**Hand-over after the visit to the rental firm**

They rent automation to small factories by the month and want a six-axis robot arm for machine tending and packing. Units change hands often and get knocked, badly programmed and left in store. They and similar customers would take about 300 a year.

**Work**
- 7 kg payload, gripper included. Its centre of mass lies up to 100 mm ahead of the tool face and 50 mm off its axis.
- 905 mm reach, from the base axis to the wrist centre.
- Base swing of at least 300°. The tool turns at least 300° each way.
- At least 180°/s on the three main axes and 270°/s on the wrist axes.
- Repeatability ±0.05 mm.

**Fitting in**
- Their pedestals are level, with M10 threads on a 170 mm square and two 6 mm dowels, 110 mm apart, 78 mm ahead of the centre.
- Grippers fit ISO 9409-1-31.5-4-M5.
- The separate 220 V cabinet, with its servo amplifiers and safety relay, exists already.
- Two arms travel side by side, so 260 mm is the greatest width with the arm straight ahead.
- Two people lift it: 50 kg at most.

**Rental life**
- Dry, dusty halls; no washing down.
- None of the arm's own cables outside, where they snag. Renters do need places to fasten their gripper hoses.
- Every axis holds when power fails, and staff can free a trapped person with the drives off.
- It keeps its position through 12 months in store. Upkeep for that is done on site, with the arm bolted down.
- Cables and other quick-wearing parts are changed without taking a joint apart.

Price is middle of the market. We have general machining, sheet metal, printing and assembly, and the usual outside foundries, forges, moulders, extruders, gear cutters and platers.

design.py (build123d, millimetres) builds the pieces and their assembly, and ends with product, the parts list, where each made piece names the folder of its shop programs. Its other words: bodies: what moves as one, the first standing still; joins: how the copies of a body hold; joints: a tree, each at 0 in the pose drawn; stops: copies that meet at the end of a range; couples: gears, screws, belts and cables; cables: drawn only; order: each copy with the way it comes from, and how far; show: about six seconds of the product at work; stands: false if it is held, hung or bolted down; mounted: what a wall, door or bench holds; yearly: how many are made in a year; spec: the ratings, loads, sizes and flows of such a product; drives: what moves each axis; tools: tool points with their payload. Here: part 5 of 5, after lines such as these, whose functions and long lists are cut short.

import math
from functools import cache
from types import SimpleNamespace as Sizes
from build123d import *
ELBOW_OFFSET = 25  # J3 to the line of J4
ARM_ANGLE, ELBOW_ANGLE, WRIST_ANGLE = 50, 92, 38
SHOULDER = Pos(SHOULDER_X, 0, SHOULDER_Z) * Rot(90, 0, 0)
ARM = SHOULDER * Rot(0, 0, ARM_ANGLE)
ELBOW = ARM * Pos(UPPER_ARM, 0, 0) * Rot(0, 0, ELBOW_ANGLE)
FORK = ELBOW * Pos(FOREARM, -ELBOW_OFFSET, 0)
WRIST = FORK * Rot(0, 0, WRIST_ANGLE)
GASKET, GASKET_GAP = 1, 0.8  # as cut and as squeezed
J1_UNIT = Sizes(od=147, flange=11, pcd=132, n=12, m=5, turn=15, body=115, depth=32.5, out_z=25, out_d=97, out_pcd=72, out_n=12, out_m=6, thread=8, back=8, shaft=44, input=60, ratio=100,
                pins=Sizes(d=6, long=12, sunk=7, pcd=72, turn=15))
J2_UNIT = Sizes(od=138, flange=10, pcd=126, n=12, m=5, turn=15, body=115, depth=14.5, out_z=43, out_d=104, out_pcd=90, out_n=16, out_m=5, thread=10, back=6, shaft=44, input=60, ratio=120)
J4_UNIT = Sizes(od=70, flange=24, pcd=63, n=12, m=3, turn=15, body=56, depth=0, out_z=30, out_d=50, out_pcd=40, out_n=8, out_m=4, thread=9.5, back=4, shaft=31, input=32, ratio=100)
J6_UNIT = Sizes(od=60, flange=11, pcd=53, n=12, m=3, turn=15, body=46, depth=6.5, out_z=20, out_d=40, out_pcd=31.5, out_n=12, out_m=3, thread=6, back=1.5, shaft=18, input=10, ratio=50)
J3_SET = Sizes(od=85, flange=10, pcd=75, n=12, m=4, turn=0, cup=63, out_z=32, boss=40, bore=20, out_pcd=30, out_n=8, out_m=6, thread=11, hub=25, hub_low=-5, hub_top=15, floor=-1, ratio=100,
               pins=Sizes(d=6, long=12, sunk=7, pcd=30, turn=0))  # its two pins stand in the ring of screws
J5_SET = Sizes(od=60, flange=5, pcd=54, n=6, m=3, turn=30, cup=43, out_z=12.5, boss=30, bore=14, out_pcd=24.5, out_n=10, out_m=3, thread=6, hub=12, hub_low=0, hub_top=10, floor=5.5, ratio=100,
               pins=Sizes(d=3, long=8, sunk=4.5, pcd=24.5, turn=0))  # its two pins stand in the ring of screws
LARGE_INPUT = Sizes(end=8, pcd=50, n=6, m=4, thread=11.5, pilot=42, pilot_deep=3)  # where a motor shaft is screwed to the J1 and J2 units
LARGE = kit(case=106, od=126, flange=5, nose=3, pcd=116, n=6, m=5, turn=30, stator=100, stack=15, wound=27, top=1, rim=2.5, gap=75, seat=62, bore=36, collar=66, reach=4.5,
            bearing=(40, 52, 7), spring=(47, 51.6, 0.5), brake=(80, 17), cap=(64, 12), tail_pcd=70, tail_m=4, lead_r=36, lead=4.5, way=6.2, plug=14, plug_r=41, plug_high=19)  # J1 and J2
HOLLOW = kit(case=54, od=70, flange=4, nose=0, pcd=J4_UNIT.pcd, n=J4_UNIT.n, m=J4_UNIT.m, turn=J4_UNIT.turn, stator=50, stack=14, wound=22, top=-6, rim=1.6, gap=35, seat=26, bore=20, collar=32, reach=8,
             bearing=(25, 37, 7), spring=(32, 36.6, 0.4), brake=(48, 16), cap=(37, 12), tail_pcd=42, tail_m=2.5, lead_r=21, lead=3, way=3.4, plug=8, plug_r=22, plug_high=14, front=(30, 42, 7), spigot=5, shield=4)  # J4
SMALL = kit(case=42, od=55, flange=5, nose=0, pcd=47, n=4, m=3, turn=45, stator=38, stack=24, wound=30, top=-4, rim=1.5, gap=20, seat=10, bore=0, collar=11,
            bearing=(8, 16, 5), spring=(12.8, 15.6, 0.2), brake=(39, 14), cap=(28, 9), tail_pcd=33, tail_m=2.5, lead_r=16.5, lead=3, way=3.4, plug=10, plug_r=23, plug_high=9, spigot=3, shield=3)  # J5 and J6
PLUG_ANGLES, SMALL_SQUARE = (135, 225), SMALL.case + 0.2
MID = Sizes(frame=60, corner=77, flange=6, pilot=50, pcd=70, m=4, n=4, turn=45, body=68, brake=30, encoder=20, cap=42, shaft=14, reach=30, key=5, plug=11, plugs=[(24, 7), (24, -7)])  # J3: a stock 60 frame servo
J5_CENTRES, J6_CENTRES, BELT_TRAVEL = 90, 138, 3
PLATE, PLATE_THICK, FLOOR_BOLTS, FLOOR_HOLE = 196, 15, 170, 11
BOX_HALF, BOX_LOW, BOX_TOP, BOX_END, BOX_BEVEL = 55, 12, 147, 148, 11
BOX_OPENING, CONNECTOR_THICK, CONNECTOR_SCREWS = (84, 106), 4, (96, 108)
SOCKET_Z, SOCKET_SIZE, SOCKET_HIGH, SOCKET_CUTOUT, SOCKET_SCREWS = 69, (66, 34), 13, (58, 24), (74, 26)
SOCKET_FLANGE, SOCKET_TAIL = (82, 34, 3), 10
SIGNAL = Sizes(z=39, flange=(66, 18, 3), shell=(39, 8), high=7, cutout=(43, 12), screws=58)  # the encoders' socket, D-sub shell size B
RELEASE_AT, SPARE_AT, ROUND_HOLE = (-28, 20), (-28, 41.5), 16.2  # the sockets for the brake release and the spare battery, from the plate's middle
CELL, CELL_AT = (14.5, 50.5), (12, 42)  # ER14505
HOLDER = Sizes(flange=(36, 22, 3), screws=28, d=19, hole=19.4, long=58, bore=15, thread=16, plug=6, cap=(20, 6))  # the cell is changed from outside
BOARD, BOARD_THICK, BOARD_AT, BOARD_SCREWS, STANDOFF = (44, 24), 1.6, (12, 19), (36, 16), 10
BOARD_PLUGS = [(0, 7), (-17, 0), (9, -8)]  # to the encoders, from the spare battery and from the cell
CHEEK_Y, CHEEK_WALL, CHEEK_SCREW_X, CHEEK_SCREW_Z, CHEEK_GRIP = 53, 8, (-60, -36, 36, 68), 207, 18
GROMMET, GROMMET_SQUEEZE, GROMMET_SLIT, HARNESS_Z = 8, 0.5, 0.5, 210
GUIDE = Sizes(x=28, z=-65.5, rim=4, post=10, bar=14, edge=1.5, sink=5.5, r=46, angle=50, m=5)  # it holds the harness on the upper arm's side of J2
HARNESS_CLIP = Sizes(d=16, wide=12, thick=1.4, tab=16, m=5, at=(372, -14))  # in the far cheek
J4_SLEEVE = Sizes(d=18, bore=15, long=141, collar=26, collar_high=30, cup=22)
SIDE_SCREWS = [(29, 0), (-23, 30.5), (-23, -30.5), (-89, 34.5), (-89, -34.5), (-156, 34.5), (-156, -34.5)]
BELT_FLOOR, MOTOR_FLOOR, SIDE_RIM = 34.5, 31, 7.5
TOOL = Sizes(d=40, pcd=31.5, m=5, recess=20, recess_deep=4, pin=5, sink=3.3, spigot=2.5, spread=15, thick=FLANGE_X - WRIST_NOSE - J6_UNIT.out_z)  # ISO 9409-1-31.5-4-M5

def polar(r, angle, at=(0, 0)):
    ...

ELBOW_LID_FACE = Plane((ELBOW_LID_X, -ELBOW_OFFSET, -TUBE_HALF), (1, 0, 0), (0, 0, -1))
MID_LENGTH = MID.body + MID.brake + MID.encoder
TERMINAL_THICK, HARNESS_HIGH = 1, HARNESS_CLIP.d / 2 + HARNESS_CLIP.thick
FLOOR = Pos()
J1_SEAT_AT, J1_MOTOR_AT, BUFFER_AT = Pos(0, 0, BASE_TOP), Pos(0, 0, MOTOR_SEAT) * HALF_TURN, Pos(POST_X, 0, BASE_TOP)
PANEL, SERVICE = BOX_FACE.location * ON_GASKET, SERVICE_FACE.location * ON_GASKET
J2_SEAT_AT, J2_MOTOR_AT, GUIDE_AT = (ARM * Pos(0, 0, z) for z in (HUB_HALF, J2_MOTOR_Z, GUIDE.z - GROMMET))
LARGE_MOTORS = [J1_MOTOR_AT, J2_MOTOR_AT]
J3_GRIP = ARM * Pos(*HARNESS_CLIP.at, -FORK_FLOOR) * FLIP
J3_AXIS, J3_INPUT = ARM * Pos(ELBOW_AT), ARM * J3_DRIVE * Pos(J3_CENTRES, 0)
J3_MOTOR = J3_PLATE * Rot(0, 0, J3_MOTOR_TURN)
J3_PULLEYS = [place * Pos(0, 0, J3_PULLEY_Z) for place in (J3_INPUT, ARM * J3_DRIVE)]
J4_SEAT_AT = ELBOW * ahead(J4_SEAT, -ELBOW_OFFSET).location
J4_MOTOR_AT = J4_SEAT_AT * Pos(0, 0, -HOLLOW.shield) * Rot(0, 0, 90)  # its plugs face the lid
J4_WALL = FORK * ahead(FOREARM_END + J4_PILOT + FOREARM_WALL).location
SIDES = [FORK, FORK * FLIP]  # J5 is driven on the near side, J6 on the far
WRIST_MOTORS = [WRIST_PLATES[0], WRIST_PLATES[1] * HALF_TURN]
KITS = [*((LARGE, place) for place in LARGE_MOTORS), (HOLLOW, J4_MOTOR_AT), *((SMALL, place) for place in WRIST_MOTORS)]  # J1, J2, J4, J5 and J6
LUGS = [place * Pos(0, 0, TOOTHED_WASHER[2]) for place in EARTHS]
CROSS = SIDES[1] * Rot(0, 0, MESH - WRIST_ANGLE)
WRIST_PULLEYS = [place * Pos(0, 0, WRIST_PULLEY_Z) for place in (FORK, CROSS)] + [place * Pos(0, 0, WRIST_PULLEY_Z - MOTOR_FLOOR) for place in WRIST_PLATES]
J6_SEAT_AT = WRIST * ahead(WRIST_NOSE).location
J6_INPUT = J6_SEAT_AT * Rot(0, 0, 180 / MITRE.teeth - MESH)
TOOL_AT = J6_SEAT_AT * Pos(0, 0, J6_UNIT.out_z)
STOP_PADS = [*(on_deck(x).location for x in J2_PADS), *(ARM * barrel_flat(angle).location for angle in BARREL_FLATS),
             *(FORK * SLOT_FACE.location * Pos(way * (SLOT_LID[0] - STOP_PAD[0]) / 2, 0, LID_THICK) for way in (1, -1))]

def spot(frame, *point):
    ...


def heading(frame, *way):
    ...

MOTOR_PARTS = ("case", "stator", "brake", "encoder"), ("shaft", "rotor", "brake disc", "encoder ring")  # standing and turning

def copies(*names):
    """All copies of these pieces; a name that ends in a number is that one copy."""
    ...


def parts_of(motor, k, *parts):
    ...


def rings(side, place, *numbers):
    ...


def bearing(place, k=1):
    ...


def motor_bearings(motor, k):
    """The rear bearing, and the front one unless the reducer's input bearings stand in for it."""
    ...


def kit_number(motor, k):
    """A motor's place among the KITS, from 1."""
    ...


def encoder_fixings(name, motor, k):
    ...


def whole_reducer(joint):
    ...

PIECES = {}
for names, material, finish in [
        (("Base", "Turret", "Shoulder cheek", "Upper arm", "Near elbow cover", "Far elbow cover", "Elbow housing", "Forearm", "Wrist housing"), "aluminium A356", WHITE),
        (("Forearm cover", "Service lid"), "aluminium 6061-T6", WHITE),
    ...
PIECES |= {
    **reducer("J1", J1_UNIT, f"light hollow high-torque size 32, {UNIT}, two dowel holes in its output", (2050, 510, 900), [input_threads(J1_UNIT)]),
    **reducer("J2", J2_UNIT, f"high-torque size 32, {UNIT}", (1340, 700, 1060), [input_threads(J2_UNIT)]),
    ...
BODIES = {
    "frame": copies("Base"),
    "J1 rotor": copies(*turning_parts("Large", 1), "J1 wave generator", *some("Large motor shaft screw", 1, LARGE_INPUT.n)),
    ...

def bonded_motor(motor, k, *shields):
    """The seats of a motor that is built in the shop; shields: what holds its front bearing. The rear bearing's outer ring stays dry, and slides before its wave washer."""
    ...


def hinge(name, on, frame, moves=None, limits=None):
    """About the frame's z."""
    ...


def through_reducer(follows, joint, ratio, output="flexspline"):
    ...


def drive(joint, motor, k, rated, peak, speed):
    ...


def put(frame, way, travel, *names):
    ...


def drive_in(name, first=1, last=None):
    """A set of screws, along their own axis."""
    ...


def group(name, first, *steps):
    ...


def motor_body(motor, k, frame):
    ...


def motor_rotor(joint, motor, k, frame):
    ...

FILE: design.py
def motor_tail(motor, k, frame):
    """Rear bearing and wave washer; the brake on screws of its own; in a large motor, the liner of the leads; then the encoder."""
    n = kit_number(motor, k)
    return [put(frame, IN, 50, *bearing(*motor_bearings(motor, k)[0])), put(frame, IN, 40, *parts_of(motor, k, "wave washer")),
            put(frame, IN, 40, *parts_of(motor, k, "brake", "brake disc")), drive_in(f"{motor} motor tail screw", 3 * k - 2, 3 * k), *([put(frame, IN, 30, f"Lead liner-{k}")] if motor == "Large" else []),
            put(frame, IN, 30, *parts_of(motor, k, "encoder", "encoder ring")), put(frame, IN, 20, *encoder_fixings("Encoder bush", motor, k)), drive_in("Encoder screw", 2 * n - 1, 2 * n)]


def large_drive(k):
    """The rotor is screwed to the reducer's input; the case goes on over it, and the rear bearing centres it on the shaft before it is screwed down."""
    frame, joint, n = LARGE_MOTORS[k - 1], f"J{k}", LARGE_INPUT.n
    rear_bearing, *tail = motor_tail("Large", k, frame)
    return [put(frame, OUT, 60, *whole_reducer(joint)), drive_in(f"{joint} reducer screw"), motor_rotor(joint, "Large", k, frame), put(frame, IN, 150, f"@{joint} rotor"),
            drive_in("Large motor shaft screw", n * (k - 1) + 1, n * k), group(f"{joint} stator", *motor_body("Large", k, frame)), put(frame, IN, 150, f"@{joint} stator"),
            rear_bearing, drive_in(f"{joint} motor screw"), *tail, *bond(3 + kit_number("Large", k))]


def wrist_drive(k):
    side, joint = SIDES[k - 1], f"J{4 + k}"
    return [motor_rotor(joint, "Small", k, side), group(f"{joint} shield", [f"Wrist motor plate-{k}"], put(side, IN, 20, *bearing("Small motor", 2 * k))),
            group(f"{joint} motor", *motor_body("Small", k, side), put(side, OUT, 80, f"@{joint} rotor"), put(side, OUT, 30, f"@{joint} shield"), drive_in("Wrist motor screw", 4 * k - 3, 4 * k),
                  *motor_tail("Small", k, side), put(side, OUT, 20, f"Motor spacer-{k}"), put(side, OUT, 20, f"Wrist motor pulley-{k}"), drive_in("Pulley end screw", k + 1, k + 1)),
            put(side, OUT, 100, f"@{joint} motor"), {"put": copies(f"{joint} belt"), "in_place": "wound"}, drive_in("Wrist plate screw", 2 * k - 1, 2 * k)]


def earth_lug(k, screw):
    return [put(LUGS[k - 1], OUT, 15, f"Toothed washer-{k}"), put(LUGS[k - 1], OUT, 15, f"Earth terminal-{k}"), screw]


def bond(k):
    return earth_lug(k, drive_in("Bonding screw", k - 1, k - 1))


def stop_pads(*numbers):
    return [put(STOP_PADS[k - 1], OUT, 20, f"Stop pad-{k}") for k in numbers]


def side_cover(k):
    side, n = SIDES[k - 1], len(SIDE_SCREWS)
    return [put(side, OUT, 30, f"Forearm gasket-{k}"), put(side, OUT, 30, f"Forearm cover-{k}"), drive_in("Side cover screw", n * (k - 1) + 1, n * k), drive_in("Side mount screw", 2 * k - 1, 2 * k)]


OUT, IN, ALONG = (0, 0, 1), (0, 0, -1), (1, 0, 0)
# Each endless belt is hooked over its driven pulley, slid onto the motor's, which has no outer flange, and tensioned at the slots.
# The harness hangs from the connector plate and goes in with it. Its bare contacts are drawn on through each link as that is added, and are clipped
# into their plugs at the floor opening, the shoulder cover, the far elbow cover, the elbow lid and the forearm covers. A worn cable draws its successor in.
ORDER = [
    {"put": ["Base-1"]}, *large_drive(1), *bond(2), put(FLOOR, OUT, 40, "Buffer", "Buffer sleeve"), drive_in("Buffer screw"),
    put(FLOOR, OUT, 20, "J1 output pin"), put(FLOOR, OUT, 50, "Turret"), drive_in("J1 output screw"), put(FLOOR, OUT, 270, "Base sleeve"), *bond(3), *stop_pads(1, 2),
    group("connector plate", ["Connector plate"], put(PANEL, OUT, 30, "Main socket"), put(PANEL, OUT, 30, "Signal socket"), put(PANEL, OUT, 70, "Cell holder", "Cell holder contact"), drive_in("Socket screw"),
          put(PANEL, OUT, 30, "Round socket"), put(PANEL, IN, 30, "Round socket nut"), put(PANEL, OUT, 30, "Battery socket"), put(PANEL, IN, 30, "Battery socket nut"),
          put(PANEL, IN, 30, "Standoff"), drive_in("Standoff screw"), put(PANEL, IN, 60, "Battery board"), drive_in("Board screw"),
          *earth_lug(1, drive_in("Earth screw"))),
    put(PANEL, OUT, 20, "Connector gasket"), put(PANEL, OUT, 60, "@connector plate"), drive_in("Connector plate screw"), put(PANEL, OUT, 70, "Cell"), put(PANEL, OUT, 20, "Cell holder cap"),
    put(FLOOR, IN, 20, "Floor cover"), drive_in("Floor cover screw"), put(SERVICE, OUT, 70, "Service gasket"), put(SERVICE, OUT, 70, "Service lid"), drive_in("Service lid screw"),
    put(FLOOR, OUT, 180, "Turret lid"), drive_in("Turret lid screw"),
    group("upper arm", ["Upper arm"], *large_drive(2), put(ARM, IN, 60, *bearing("Shoulder")), put(ARM, IN, 80, "Shoulder guide"), drive_in("Guide screw"), drive_in("Shoulder stop screw"), *stop_pads(3, 4)),
    put(ARM, IN, 220, "@upper arm"), drive_in("Shoulder ring screw"), put(ARM, IN, 80, "Cheek dowel"),
    group("cheek", ["Shoulder cheek"], put(ARM, OUT, 30, "Turret grommet-1")), put(ARM, IN, 80, "@cheek"), drive_in("Cheek screw"), put(ARM, IN, 60, "Turret grommet-2"),
    motor_rotor("J4", "Hollow", 1, J4_MOTOR_AT), group("J4 shield", ["Hollow motor shield"], put(J4_MOTOR_AT, IN, 20, *bearing("Shield"))),
    group("J4 drive", *motor_body("Hollow", 1, J4_MOTOR_AT), put(J4_MOTOR_AT, OUT, 80, "@J4 rotor"), put(J4_MOTOR_AT, OUT, 30, "@J4 shield"), *motor_tail("Hollow", 1, J4_MOTOR_AT),
          put(J4_MOTOR_AT, OUT, 30, *whole_reducer("J4"), "J4 input seal", "J4 output seal"), drive_in("J4 motor screw")),
    group("J3 output", ["Elbow hub"], put(ELBOW, IN, 30, *bearing("J3"))),
    group("elbow", ["Elbow housing"], put(ELBOW, OUT, 70, *whole_reducer("J3")), drive_in("J3 reducer screw"), put(ELBOW, OUT, 30, "J3 output pin"), put(ELBOW, OUT, 30, "@J3 output"), drive_in("Elbow hub screw"),
          put(ELBOW, IN, 20, *bearing("Elbow")), put(ELBOW, ALONG, 120, "@J4 drive"), drive_in("J4 reducer screw"), *bond(6), drive_in("Elbow stop screw")),
    put(ARM, ALONG, 130, "@elbow"),
    group("J3 input", ["Elbow input shaft"], put(ARM, OUT, 50, *bearing("Input", 1)), put(ARM, OUT, 50, *bearing("Input", 2)), put(ARM, OUT, 50, "Elbow input housing"),
          put(ARM, OUT, 30, "Pulley spacer"), put(J3_INPUT, ALONG, 20, "Parallel key"), put(ARM, OUT, 30, "Elbow input pulley"), drive_in("J3 set screw", 1, 1)),
    put(ARM, OUT, 90, "@J3 input"), drive_in("J3 output screw"), drive_in("J3 draw screw"), put(ARM, IN, 80, "Sealing cap"),
    group("J3 trunnion", ["Elbow trunnion"], put(ARM, OUT, 20, "Elbow shim")), put(ARM, IN, 80, "@J3 trunnion"), drive_in("Elbow trunnion screw"), put(ARM, IN, 60, "Elbow grommet"),
    group("J3 motor", parts_of("Elbow", 1, *MOTOR_PARTS[0], "rotor"), put(ARM, OUT, 40, "Elbow motor plate"), drive_in("J3 motor screw"), put(ARM, OUT, 30, "Elbow motor pulley"), drive_in("J3 set screw", 2, 2)),
    put(ARM, OUT, 170, "@J3 motor"), {"put": copies("J3 belt"), "in_place": "wound"}, drive_in("J3 plate screw"), put(ARM, IN, 40, "Harness clip"), drive_in("Harness clip screw"),
    put(FORK, ALONG, 20, "Forearm"), drive_in("J4 output screw"), put(FORK, ALONG, 400, "Forearm sleeve"), put(FORK, ALONG, 280, "Forearm grommet"),
    put(FORK, (0, 1, 0), 80, "Slot lid"), drive_in("Slot lid screw"), *stop_pads(5, 6),
    group("J6 reducer", whole_reducer("J6"), put(J6_SEAT_AT, IN, 20, "Mitre gear-2"), drive_in("Mitre end screw", 2, 2)),
    group("wrist", ["Wrist housing"], put(WRIST, OUT, 30, *whole_reducer("J5")), drive_in("J5 reducer screw"), put(WRIST, OUT, 20, "J5 output pin"), put(WRIST, OUT, 20, "Wrist hub"), drive_in("Wrist hub screw"), put(WRIST, OUT, 20, *bearing("J5")),
          put(WRIST, IN, 20, *bearing("Wrist")), put(WRIST, ALONG, 50, "@J6 reducer"), drive_in("J6 reducer screw"), put(WRIST, ALONG, 20, "Tool flange"), drive_in("Tool flange screw")),
    put(FORK, ALONG, 90, "@wrist"), group("J5 input", ["Wrist input shaft"], put(FORK, OUT, 30, *bearing("J5 locating"))), put(FORK, OUT, 40, "@J5 input"),
    put(FORK, OUT, 30, "Centring ring"), drive_in("Centring ring screw"), drive_in("J5 output screw"),
    put(FORK, OUT, 30, "Bearing spacer"), put(FORK, OUT, 30, *bearing("J5 input")), put(FORK, OUT, 20, "Shim ring-3"), put(FORK, OUT, 20, "Wrist pulley-1"), drive_in("J5 draw screw"),
    group("cross shaft", ["Wrist trunnion"], put(CROSS, IN, 20, *bearing("Cross", 1)), put(CROSS, OUT, 40, "Cross shaft"), put(CROSS, OUT, 20, *bearing("Cross", 2)),
          put(CROSS, IN, 20, "Shim ring-1"), put(CROSS, IN, 20, "Mitre gear-1"), drive_in("Mitre end screw", 1, 1),
          put(CROSS, OUT, 20, "Shim ring-2"), put(CROSS, OUT, 20, "Wrist pulley-2"), drive_in("Pulley end screw", 1, 1), put(CROSS, IN, 30, "Wrist shim")),
    put(CROSS, OUT, 60, "@cross shaft"), drive_in("Wrist trunnion screw"), *wrist_drive(1), *wrist_drive(2), *bond(7), *bond(8), *side_cover(1), *side_cover(2),
    put(ELBOW * ELBOW_LID_FACE.location, OUT, 30, "Elbow lid"), drive_in("Elbow lid screw"), put(ARM, IN, 30, "Shoulder cover"), drive_in("Shoulder cover screw"),
    put(ARM, OUT, 50, "Elbow gasket-1"), put(ARM, OUT, 50, "Near elbow cover"), drive_in("Near cover screw"), drive_in("Near mount screw"),
    put(ARM, IN, 50, "Elbow gasket-2"), put(ARM, IN, 50, "Far elbow cover"), drive_in("Far cover screw"), drive_in("Far mount screw")]

# The harness. It is laid two deep: power in one layer, encoders in the other, one pair a motor.
# Each "cable" is a bundle of loose, fine-stranded ETFE cores in a braid, with no jacket, so that it winds up and does not twist its cores; it is laid straight at mid-range.
# The sockets' clamps, the two shoulder grommets, the clip in the far cheek and the forearm's grommet grip it; between them it lies free.
# Behind the sockets it rises in a loop, which lets the connector plate come 60 out with everything plugged in.
POWER, DATA, WIRE, CORE = (5, 5, 5, 6, 6, 6), 4.5, 3, 1.6  # across the bundles from J6 down to J1, an encoder's bundle, a single wire and a motor's earth core


def station(body, frame, point, way, across, pairs=5):
    """Where the harness crosses a section: gives the place of pair k (0 is J6) in layer 1 (power) or -1 (encoder); layer 2 lies on the power."""
    along = Vector(way).normalized()
    side = (Vector(across) - along * along.dot(Vector(across))).normalized()

    def place(k, layer):
        beside = sum(POWER[:k]) + POWER[k] / 2 - sum(POWER[:pairs]) / 2
        over = {1: POWER[k] / 2, -1: -DATA / 2, 2: max(POWER) + WIRE / 2}[layer] - (max(POWER[:pairs]) - DATA) / 2
        return [body, spot(frame, Vector(point) + side * beside + side.cross(along) * over), heading(frame, way)]
    return place


def stations(body, frame, across, pairs, *sections):
    return [station(body, frame, point, way, across, pairs) for point, way in sections]


def apart(power, data):
    """Where each layer has a station of its own."""
    return lambda k, layer: (data if layer < 0 else power)(k, layer)


SOCKET_BACK, BACKWARD, FARWARD, NEARWARD = BOX_END + GASKET_GAP + CONNECTOR_THICK - SOCKET_TAIL, (-1, 0, 0), (0, 1, 0), (0, -1, 0)
FROM_SOCKETS = [apart(*stations("frame", FLOOR, FARWARD, 5, *pair)) for pair in (
    [((SOCKET_BACK, 0, z), BACKWARD) for z in (SOCKET_Z, SIGNAL.z + 3)], [((116, 0, 85), (-0.5, 0, 1)), ((119, 0, 71), (-0.2, 0, 1))])]
TO_TURRET = [
    *FROM_SOCKETS, *stations("frame", FLOOR, FARWARD, 5, ((91, 0, 101), BACKWARD), ((62, 0, 72), IN), ((62, 0, 50), IN), ((31, 0, 19), BACKWARD), ((0, 0, 50), OUT)),
    station("frame", FLOOR, (0, 0, 120), OUT, (1, 1, 0)), station("turret", FLOOR, (0, 0, 192.5), OUT, ALONG)]
TO_SHOULDER = [
    *TO_TURRET, *stations("turret", FLOOR, ALONG, 5, ((0, 19, 211.5), FARWARD), *(((0, y, HARNESS_Z), FARWARD) for y in (CHEEK_Y, CHEEK_Y + GROMMET))),
    *stations("turret", SHOULDER, ALONG, 5, ((24, -96, -73), (-0.3, 0.3, -1)), ((0, -72, -89), (-0.7, 1, 0.4))),
    *stations("upper arm", ARM, NEARWARD, 5, ((-26, -3, -94), (0.6, 0, -1)), *(((GUIDE.x, 0, z), OUT) for z in (GUIDE.z - GROMMET, GUIDE.z)))]
TO_FORK = [*TO_SHOULDER, *stations("upper arm", ARM, NEARWARD, 4, ((40, 2.5, -40), (1, 0, 1)), ((80, -2, -24), (1, -0.1, 0)), ((225, -14, -24), (1, 0, -0.15)))]
TO_ELBOW = [
    *TO_FORK, *stations("upper arm", ARM, NEARWARD, 3, ((265, -9, -34), (1, 0.1, -0.6)), ((294, -10, -56), (0.2, 0, -1)), ((321, -8, -75), (1, 0.1, 0))),
    *stations("upper arm", J3_GRIP, FARWARD, 3, *(((way * HARNESS_CLIP.wide / 2, 0, HARNESS_HIGH), ALONG) for way in (-1, 1))),
    *stations("upper arm", J3_AXIS, NEARWARD, 3, ((-21, -3, -81), (1, 0.3, 0)), ((0, 0, -62), OUT)),
    station("elbow", ELBOW, (4, 0, -37), (0.4, 0, 1), (-1, -2, 0), 3), station("elbow", ELBOW, (34, -6, -19), (1, -0.3, 0.1), NEARWARD, 3)]
TO_FOREARM = [
    *TO_ELBOW, station("elbow", ELBOW, (95, -ELBOW_OFFSET, 0), ALONG, NEARWARD, 2), station("elbow", ELBOW, (160, -ELBOW_OFFSET, 0), ALONG, (0, -1, -1), 2),
    *stations("forearm", J4_WALL, NEARWARD, 2, *(((0, 0, z), OUT) for z in (J4_SLEEVE.collar_high - GROMMET, J4_SLEEVE.collar_high)))]


def lead(body, frame, *points):
    return [[body, spot(frame, point), heading(frame, way)] for point, way in points]


def motor_leads(layer):
    """The last stretch to each motor's plug, from J6 down to J1."""
    small, hollow, large = (polar(motor.plug_r + out, PLUG_ANGLES[0]) for motor, out in ((SMALL, 3), (HOLLOW, 0), (LARGE, 0)))
    side, low = large[0] + LARGE.plug / 2, LARGE.end - 3.5
    wrist = lambda centres, x, way: lead("forearm", FORK, ((-J6_CENTRES - 4, -25.5 * layer, 2.5 * way), ALONG),
                                         ((way * x - centres, -small[1] * layer, -way * (MOTOR_FLOOR + SMALL.tail)), (0, 0, way)))
    over_the_cap = ((5, -13, -47), (-1, -0.25, 0.1)) if layer > 0 else ((6, -3, -43), (-1, 0.8, 0))
    socket = (SOCKET_BACK, 19, SOCKET_Z) if layer > 0 else (SOCKET_BACK, -18, SIGNAL.z)
    service_loop = [((x, y * layer, z), way) for (x, y, z), way in (((114, 30, 96), OUT), ((88, 32, 122), BACKWARD), ((62, 31, 96), IN), ((62, 30, 79), IN))]
    return [
        wrist(J6_CENTRES, -small[0], 1), wrist(J5_CENTRES, -small[0], -1),
        lead("elbow", ELBOW, ((65, -ELBOW_OFFSET - 10 * layer, -22), (1, -0.2 - 0.2 * layer, 0))) + lead("elbow", J4_MOTOR_AT, ((hollow[0], hollow[1] * layer, HOLLOW.tail - HOLLOW.plug_high), OUT)),
        lead("upper arm", J3_MOTOR, ((MID.plugs[0][0] + MID.plug / 2, 7 * layer, 14 - MID_LENGTH), (-1, 1, -0.3))),
        lead("upper arm", ARM, over_the_cap) + lead("upper arm", J2_MOTOR_AT, ((side, -large[1] * layer, low), (-1, -0.6 * layer, 0))),
        lead("frame", FLOOR, (socket, BACKWARD), *service_loop) + lead("frame", J1_MOTOR_AT, ((large[0] - LARGE.plug / 2, -large[1] * layer, LARGE.end), ALONG))]


def motor_cables(layer):
    routes = [TO_FOREARM, TO_FOREARM, TO_ELBOW, TO_FORK, TO_SHOULDER, []]
    return [{"d": POWER[k] if layer > 0 else DATA, "finish": "orange rubber" if layer > 0 else "green rubber", "through": [stop(k, layer) for stop in route] + end}
            for k, (route, end) in enumerate(zip(routes, motor_leads(layer)))]


def stator_lead(body, frame, motor):
    """From the winding, through case and brake, to the plug base."""
    return {"d": motor.lead, "finish": "orange rubber", "through": lead(body, frame, *(((motor.lead_r, 0, z), IN) for z in (motor.top - motor.wound + 3, motor.tail)))}


def earth_wire(body, k, through, d=WIRE):
    return {"d": d, "finish": "yellow rubber", "through": through + lead(body, LUGS[k - 1], ((17, 0, 2), BACKWARD))}


def motor_earth(body, k, *points):
    """From the earth contact of the power plug on one of the KITS to its lug; the points lie in the motor's frame, their heights from the brake's back."""
    motor, place = KITS[k - 1]
    return earth_wire(body, 3 + k, lead(body, place * Pos(0, 0, motor.tail), *points), CORE)


def board_lead(d, start, end, *points):
    """From a terminal behind the connector plate, by way of the points, to another."""
    return {"d": d, "finish": "red rubber", "through": lead("frame", PANEL, (start, IN), *points, (end, OUT))}


def panel_lead(d, finish, start, end):
    """A half circle behind the connector plate, from one terminal to the other."""
    low, span = min(start[2], end[2]) - 1, math.dist(start[:2], end[:2])
    crown = ((start[0] + end[0]) / 2, (start[1] + end[1]) / 2, low - span / 2), (end[0] - start[0], end[1] - start[1], 0)
    return {"d": d, "finish": finish, "through": lead("frame", PANEL, (start, IN), ((*start[:2], low), IN), crown, ((*end[:2], low), OUT), (end, OUT))}


BACK = CONNECTOR_THICK - SOCKET_TAIL
ON_BOARD = [(BOARD_AT[0] + x, BOARD_AT[1] - y, -STANDOFF - BOARD_THICK - 3) for x, y in BOARD_PLUGS]
product = {
    "name": "Six-axis industrial arm, 7 kg, 905 mm",
    "yearly": 300,
    "pieces": PIECES,
    "bodies": BODIES,
    # The castings are heat-treated to T6. The screws of the elbow hub, the wrist hub and the centring ring go steel into steel, and get the full torque of class 12.9;
    # all others at the reducers bear on aluminium or go into it, and get the full torque of class 8.8.
    # Every screw but those of the earth lugs goes in with medium threadlocker, which also seals the threads that go through.
    # The lids, the shoulder cover and the floor cover are bedded in liquid gasket, which is left undrawn
    "joins": [
        *([a, b, "press"] for a, b in [
            ("Base sleeve-1", "Turret-1"), ("Cheek dowel-1", "Turret-1"), ("Cheek dowel-2", "Turret-1"), ("Sealing cap-1", "Elbow housing-1"),
            *((pin, f"{joint} flexspline-1") for joint in ("J1", "J3", "J5") for pin in copies(f"{joint} output pin")),
            ("Turret grommet-1", "Shoulder cheek-1"), ("Turret grommet-2", "Shoulder guide-1"), ("Elbow grommet-1", "Elbow trunnion-1"), ("Forearm grommet-1", "Forearm sleeve-1"),
            *((ring, "Elbow input shaft-1") for ring in rings("inner", "Input", 1, 2))]),
        *([a, b, "glue"] for a, b in [  # retaining compound; that on the bearings is of medium strength, and lets go for service
            *bonded_motor("Large", 1), *bonded_motor("Large", 2), *bonded_motor("Hollow", 1, "Hollow motor shield-1"),
            *bonded_motor("Small", 1, "Wrist motor plate-1"), *bonded_motor("Small", 2, "Wrist motor plate-2"),
            ("Shoulder bearing outer ring-1", "Upper arm-1"), ("Elbow bearing outer ring-1", "Elbow housing-1"), ("Wrist bearing outer ring-1", "Wrist housing-1"),
            *zip(bearing("J3"), ("Elbow hub-1", "Elbow housing-1")), *zip(bearing("J5"), ("Wrist hub-1", "Wrist housing-1")),
            *((ring, "Elbow input housing-1") for ring in rings("outer", "Input", 1, 2)), *((ring, "Wrist trunnion-1") for ring in rings("outer", "Cross", 1, 2)),
            ("Forearm sleeve-1", "Forearm-1")]),
        *([pad, seat, "glue"] for pad, seat in zip(copies("Stop pad"), ["Turret-1"] * 2 + ["Upper arm-1"] * 2 + ["Slot lid-1"] * 2)),
        ["Base sleeve-1", "Turret-1", "snap"]],
    "joints": [
        hinge("J1", "frame", J1_SEAT_AT, "turret", [-170, 170]),
        hinge("J2", "turret", ARM, "upper arm", [-10 - ARM_ANGLE, 215 - ARM_ANGLE]),  # 100 back to 125 forward, where the arm nears the deck
        hinge("J3", "upper arm", ELBOW, "elbow", [-105 - ELBOW_ANGLE, 155 - ELBOW_ANGLE]),
        hinge("J4", "elbow", J4_SEAT_AT, "forearm", [-185, 185]),
        hinge("J5", "forearm", FORK, "wrist", [-120 - WRIST_ANGLE, 120 - WRIST_ANGLE]),
        hinge("J6", "wrist", TOOL_AT, "flange", [-360, 360]),
        hinge("J1 rotor", "frame", J1_MOTOR_AT), hinge("J2 rotor", "upper arm", J2_MOTOR_AT),
        hinge("J3 input", "upper arm", J3_PULLEYS[0]), hinge("J3 rotor", "upper arm", J3_PULLEYS[1]), hinge("J4 rotor", "elbow", J4_MOTOR_AT),
        hinge("J5 input", "forearm", WRIST_PULLEYS[0]), hinge("J5 rotor", "forearm", WRIST_PULLEYS[2]),
        # The cross shaft runs in the forearm's trunnion, on the axis of J5; its angle is counted from the wrist, where the mitre pair sets it.
        # The J6 motor turns a degree more for each degree of J5, which the controller adds; its belt's couple leaves that out
        hinge("J6 input", "wrist", J6_INPUT), hinge("J6 cross shaft", "wrist", WRIST_PULLEYS[1]), hinge("J6 rotor", "forearm", WRIST_PULLEYS[3])],
    "stops": [{"joint": joint, "at": at, "between": [piece, pad]} for joint, piece, pad, at in [  # each lies a little beyond the controller's limit
        ("J1", "Turret-1", "Buffer-1", -170.5), ("J1", "Turret-1", "Buffer-1", 170.5), ("J2", "Upper arm-1", "Stop pad-2", -61.5), ("J2", "Upper arm-1", "Stop pad-1", 169),
        ("J3", "Elbow housing-1", "Stop pad-4", -198.5), ("J3", "Elbow housing-1", "Stop pad-3", 64), ("J5", "J6 reducer screw-6", "Stop pad-6", -167), ("J5", "J6 reducer screw-1", "Stop pad-5", 91)]],
    "couples": [
        through_reducer("J1 rotor", "J1", -J1_UNIT.ratio),
        through_reducer("J2 rotor", "J2", J2_UNIT.ratio),
        through_reducer("J3 input", "J3", J3_SET.ratio + 1, "circular spline"),
        {"follows": "J3 rotor", "drive": "J3 input", "between": ["Elbow motor pulley-1", "Elbow input pulley-1"], "belt": "J3 belt-1"},
        through_reducer("J4 rotor", "J4", -J4_UNIT.ratio),
        through_reducer("J5 input", "J5", J5_SET.ratio + 1, "circular spline"),
        {"follows": "J5 rotor", "drive": "J5 input", "between": ["Wrist motor pulley-1", "Wrist pulley-1"], "belt": "J5 belt-1"},
        through_reducer("J6 input", "J6", -J6_UNIT.ratio),
        {"follows": "J6 cross shaft", "drive": "J6 input", "ratio": -1, "between": ["Mitre gear-1", "Mitre gear-2"]},
        {"follows": "J6 rotor", "drive": "J6 cross shaft", "between": ["Wrist motor pulley-2", "Wrist pulley-2"], "belt": "J6 belt-1"}],
    "drives": [drive("J1", "Large", 1, 153, 395, 250), drive("J2", "Large", 2, 178, 450, 220), drive("J3", "Elbow", 1, 87, 200, 265),
               drive("J4", "Hollow", 1, 18, 54, 330), drive("J5", "Small", 1, 16, 37, 330), drive("J6", "Small", 2, 7, 23, 540) | {"with": "J5"}],
    "tools": [{"on": "Tool flange-1", "at": spot(TOOL_AT, 0, 0, TOOL.thick), "payload_kg": 7}],

    # Supply, all from the cabinet. The main socket has 32 contacts of 16 A, for 18 phases and 12 brake leads, and 10 earth contacts, one a conductor, for 9.
    # The signal socket has 44 contacts, for 24 encoder leads and 6 screens.
    #   motor phases  220 V from one servo amplifier an axis; 4.5 A and 13 A for 3 s on J1 and J2, 8 A peak on J3 (0.75 mm2, 1.6 across), 4 A peak on J4 to J6 (0.3 mm2, 1.3 across); orange.
    #                 The windings' own leads, with the thermistor's pair, come out in a sleeve of 4.5 through a PTFE liner on J1 and J2, and in one of 3 on J4 to J6
    #   brakes        24 V, 2.5 A in all, from the amplifiers' brake outputs, a 0.3 mm2 pair with 600 V insulation in each orange bundle; the A-coded socket lets a hand box release one at a time
    #   encoders      5 V, 0.6 A in all, and RS-485 to each amplifier, three screened pairs of 0.14 mm2; green. Each encoder reads its stator's thermistor, and sends the temperature with the angle
    #   back-up       3.6 V, 0.2 mA, from the cell through the board's diode and resistor to its 12-way plug; from there the third pair of each green bundle runs on, past the signal socket. 500 days;
    #                 the cell is changed from outside, while the B-coded socket takes a spare battery
    #   earth         1.5 mm2 from the main socket to a lug on a toothed washer in connector plate, base and turret, whose bare joint face earths the cheek.
    #                 A 0.75 mm2 core in each orange bundle goes on from its plug to such a lug: on the cases of the J1 and J2 motors, in the elbow housing (J4) and in the forearm (J5, J6);
    #                 that of J3 ends in the servo's own case. Every motor case is screwed metal on metal to its link, so no path to earth crosses a bearing
    # The amplifiers limit each motor's current and trip on overload.
    # Emergency stop, gate and enabling switch work the cabinet's safety relay, which cuts the amplifiers and drops the brakes.
    "cables": [
        *motor_cables(1), *motor_cables(-1),
        stator_lead("frame", J1_MOTOR_AT, LARGE), stator_lead("upper arm", J2_MOTOR_AT, LARGE), stator_lead("elbow", J4_MOTOR_AT, HOLLOW), *(stator_lead("forearm", place, SMALL) for place in WRIST_MOTORS),
        board_lead(4, ON_BOARD[0], (18, -41, BACK), ((17, 13, -26), (1, 0.2, -0.9)), ((38, 10, -30), (1, -0.7, 0.2)), ((31, -34, -25), (-1, -0.7, 0.3))),
        board_lead(2.5, (*CELL_AT, CONNECTOR_THICK - HOLDER.long), ON_BOARD[2], ((16, 37, -64), (0.6, -0.9, -0.5)), ((24, 23, -59), (0.3, -0.6, 1))),
        panel_lead(2.5, "red rubber", (*SPARE_AT, CONNECTOR_THICK - 15), ON_BOARD[1]),
        panel_lead(3.5, "blue rubber", (*RELEASE_AT, CONNECTOR_THICK - 15), (-19, -3, BACK)),
        earth_wire("frame", 1, lead("frame", PANEL, ((-6.5, -18, BACK), IN), ((-10, -14, -21), (-0.9, 0.6, -1)), ((-33, -5, -23), (-0.9, 0.3, 0.9)), ((-38, -11, -7), (0.2, -1, 0.9)))),
        earth_wire("frame", 2, lead("frame", FLOOR, ((SOCKET_BACK, -6.5, SOCKET_Z + 7.5), BACKWARD), ((122, -12, 94), (-0.4, -0.5, 0.9)), ((121, -33, 118), (-0.2, -0.1, 0.9)),
                                    ((109, -22, 135), (-0.6, 1, 0.2)), ((99, -2, 123), (-0.7, 0.6, -1)))),
        earth_wire("turret", 3, [stop(2, 2) for stop in TO_TURRET] + lead("turret", FLOOR, ((14, -17, 215), (0.3, -1, 0.3)), ((11, -33, 213), (-1, -1, -0.6)))),
        *(motor_earth(body, k, ((-30, -36, -10), NEARWARD), ((-30, -46, 1), OUT)) for k, body in ((1, "frame"), (2, "upper arm"))),
        motor_earth("elbow", 3, ((-15.5, 19.5, -8), FARWARD)),
        *(motor_earth("forearm", k, ((-13, -21, -7.5), (1, -0.9, -0.2))) for k in (4, 5))],
    "order": ORDER,
    "show": [
        {"move": {"J1": -45, "J2": 75, "J3": 5, "J5": 10}, "seconds": 1.4},
        {"move": {"J2": 88, "J3": 3, "J5": -1, "J6": 90}, "seconds": 0.6},
        {"move": {"J2": 45, "J3": 15, "J5": 30}, "seconds": 0.7},
        {"move": {"J1": 130, "J2": 40, "J3": -5, "J4": 180, "J5": -41, "J6": -180}, "seconds": 1.6},
        {"move": {"J2": 82, "J3": -55, "J5": -49}, "seconds": 0.8},
        {"move": {"J1": 0, "J2": 0, "J3": 0, "J4": 0, "J5": 0, "J6": 0}, "seconds": 1.5}],
    "stands": False,
    "mounted": ["Base-1"],
    "spec": {"grams": 45000,
             "volts": 220, "mates": [["Tool flange-1", "PCD 31.5"], ["Base-1", f"holes {FLOOR_BOLTS}"]]}}
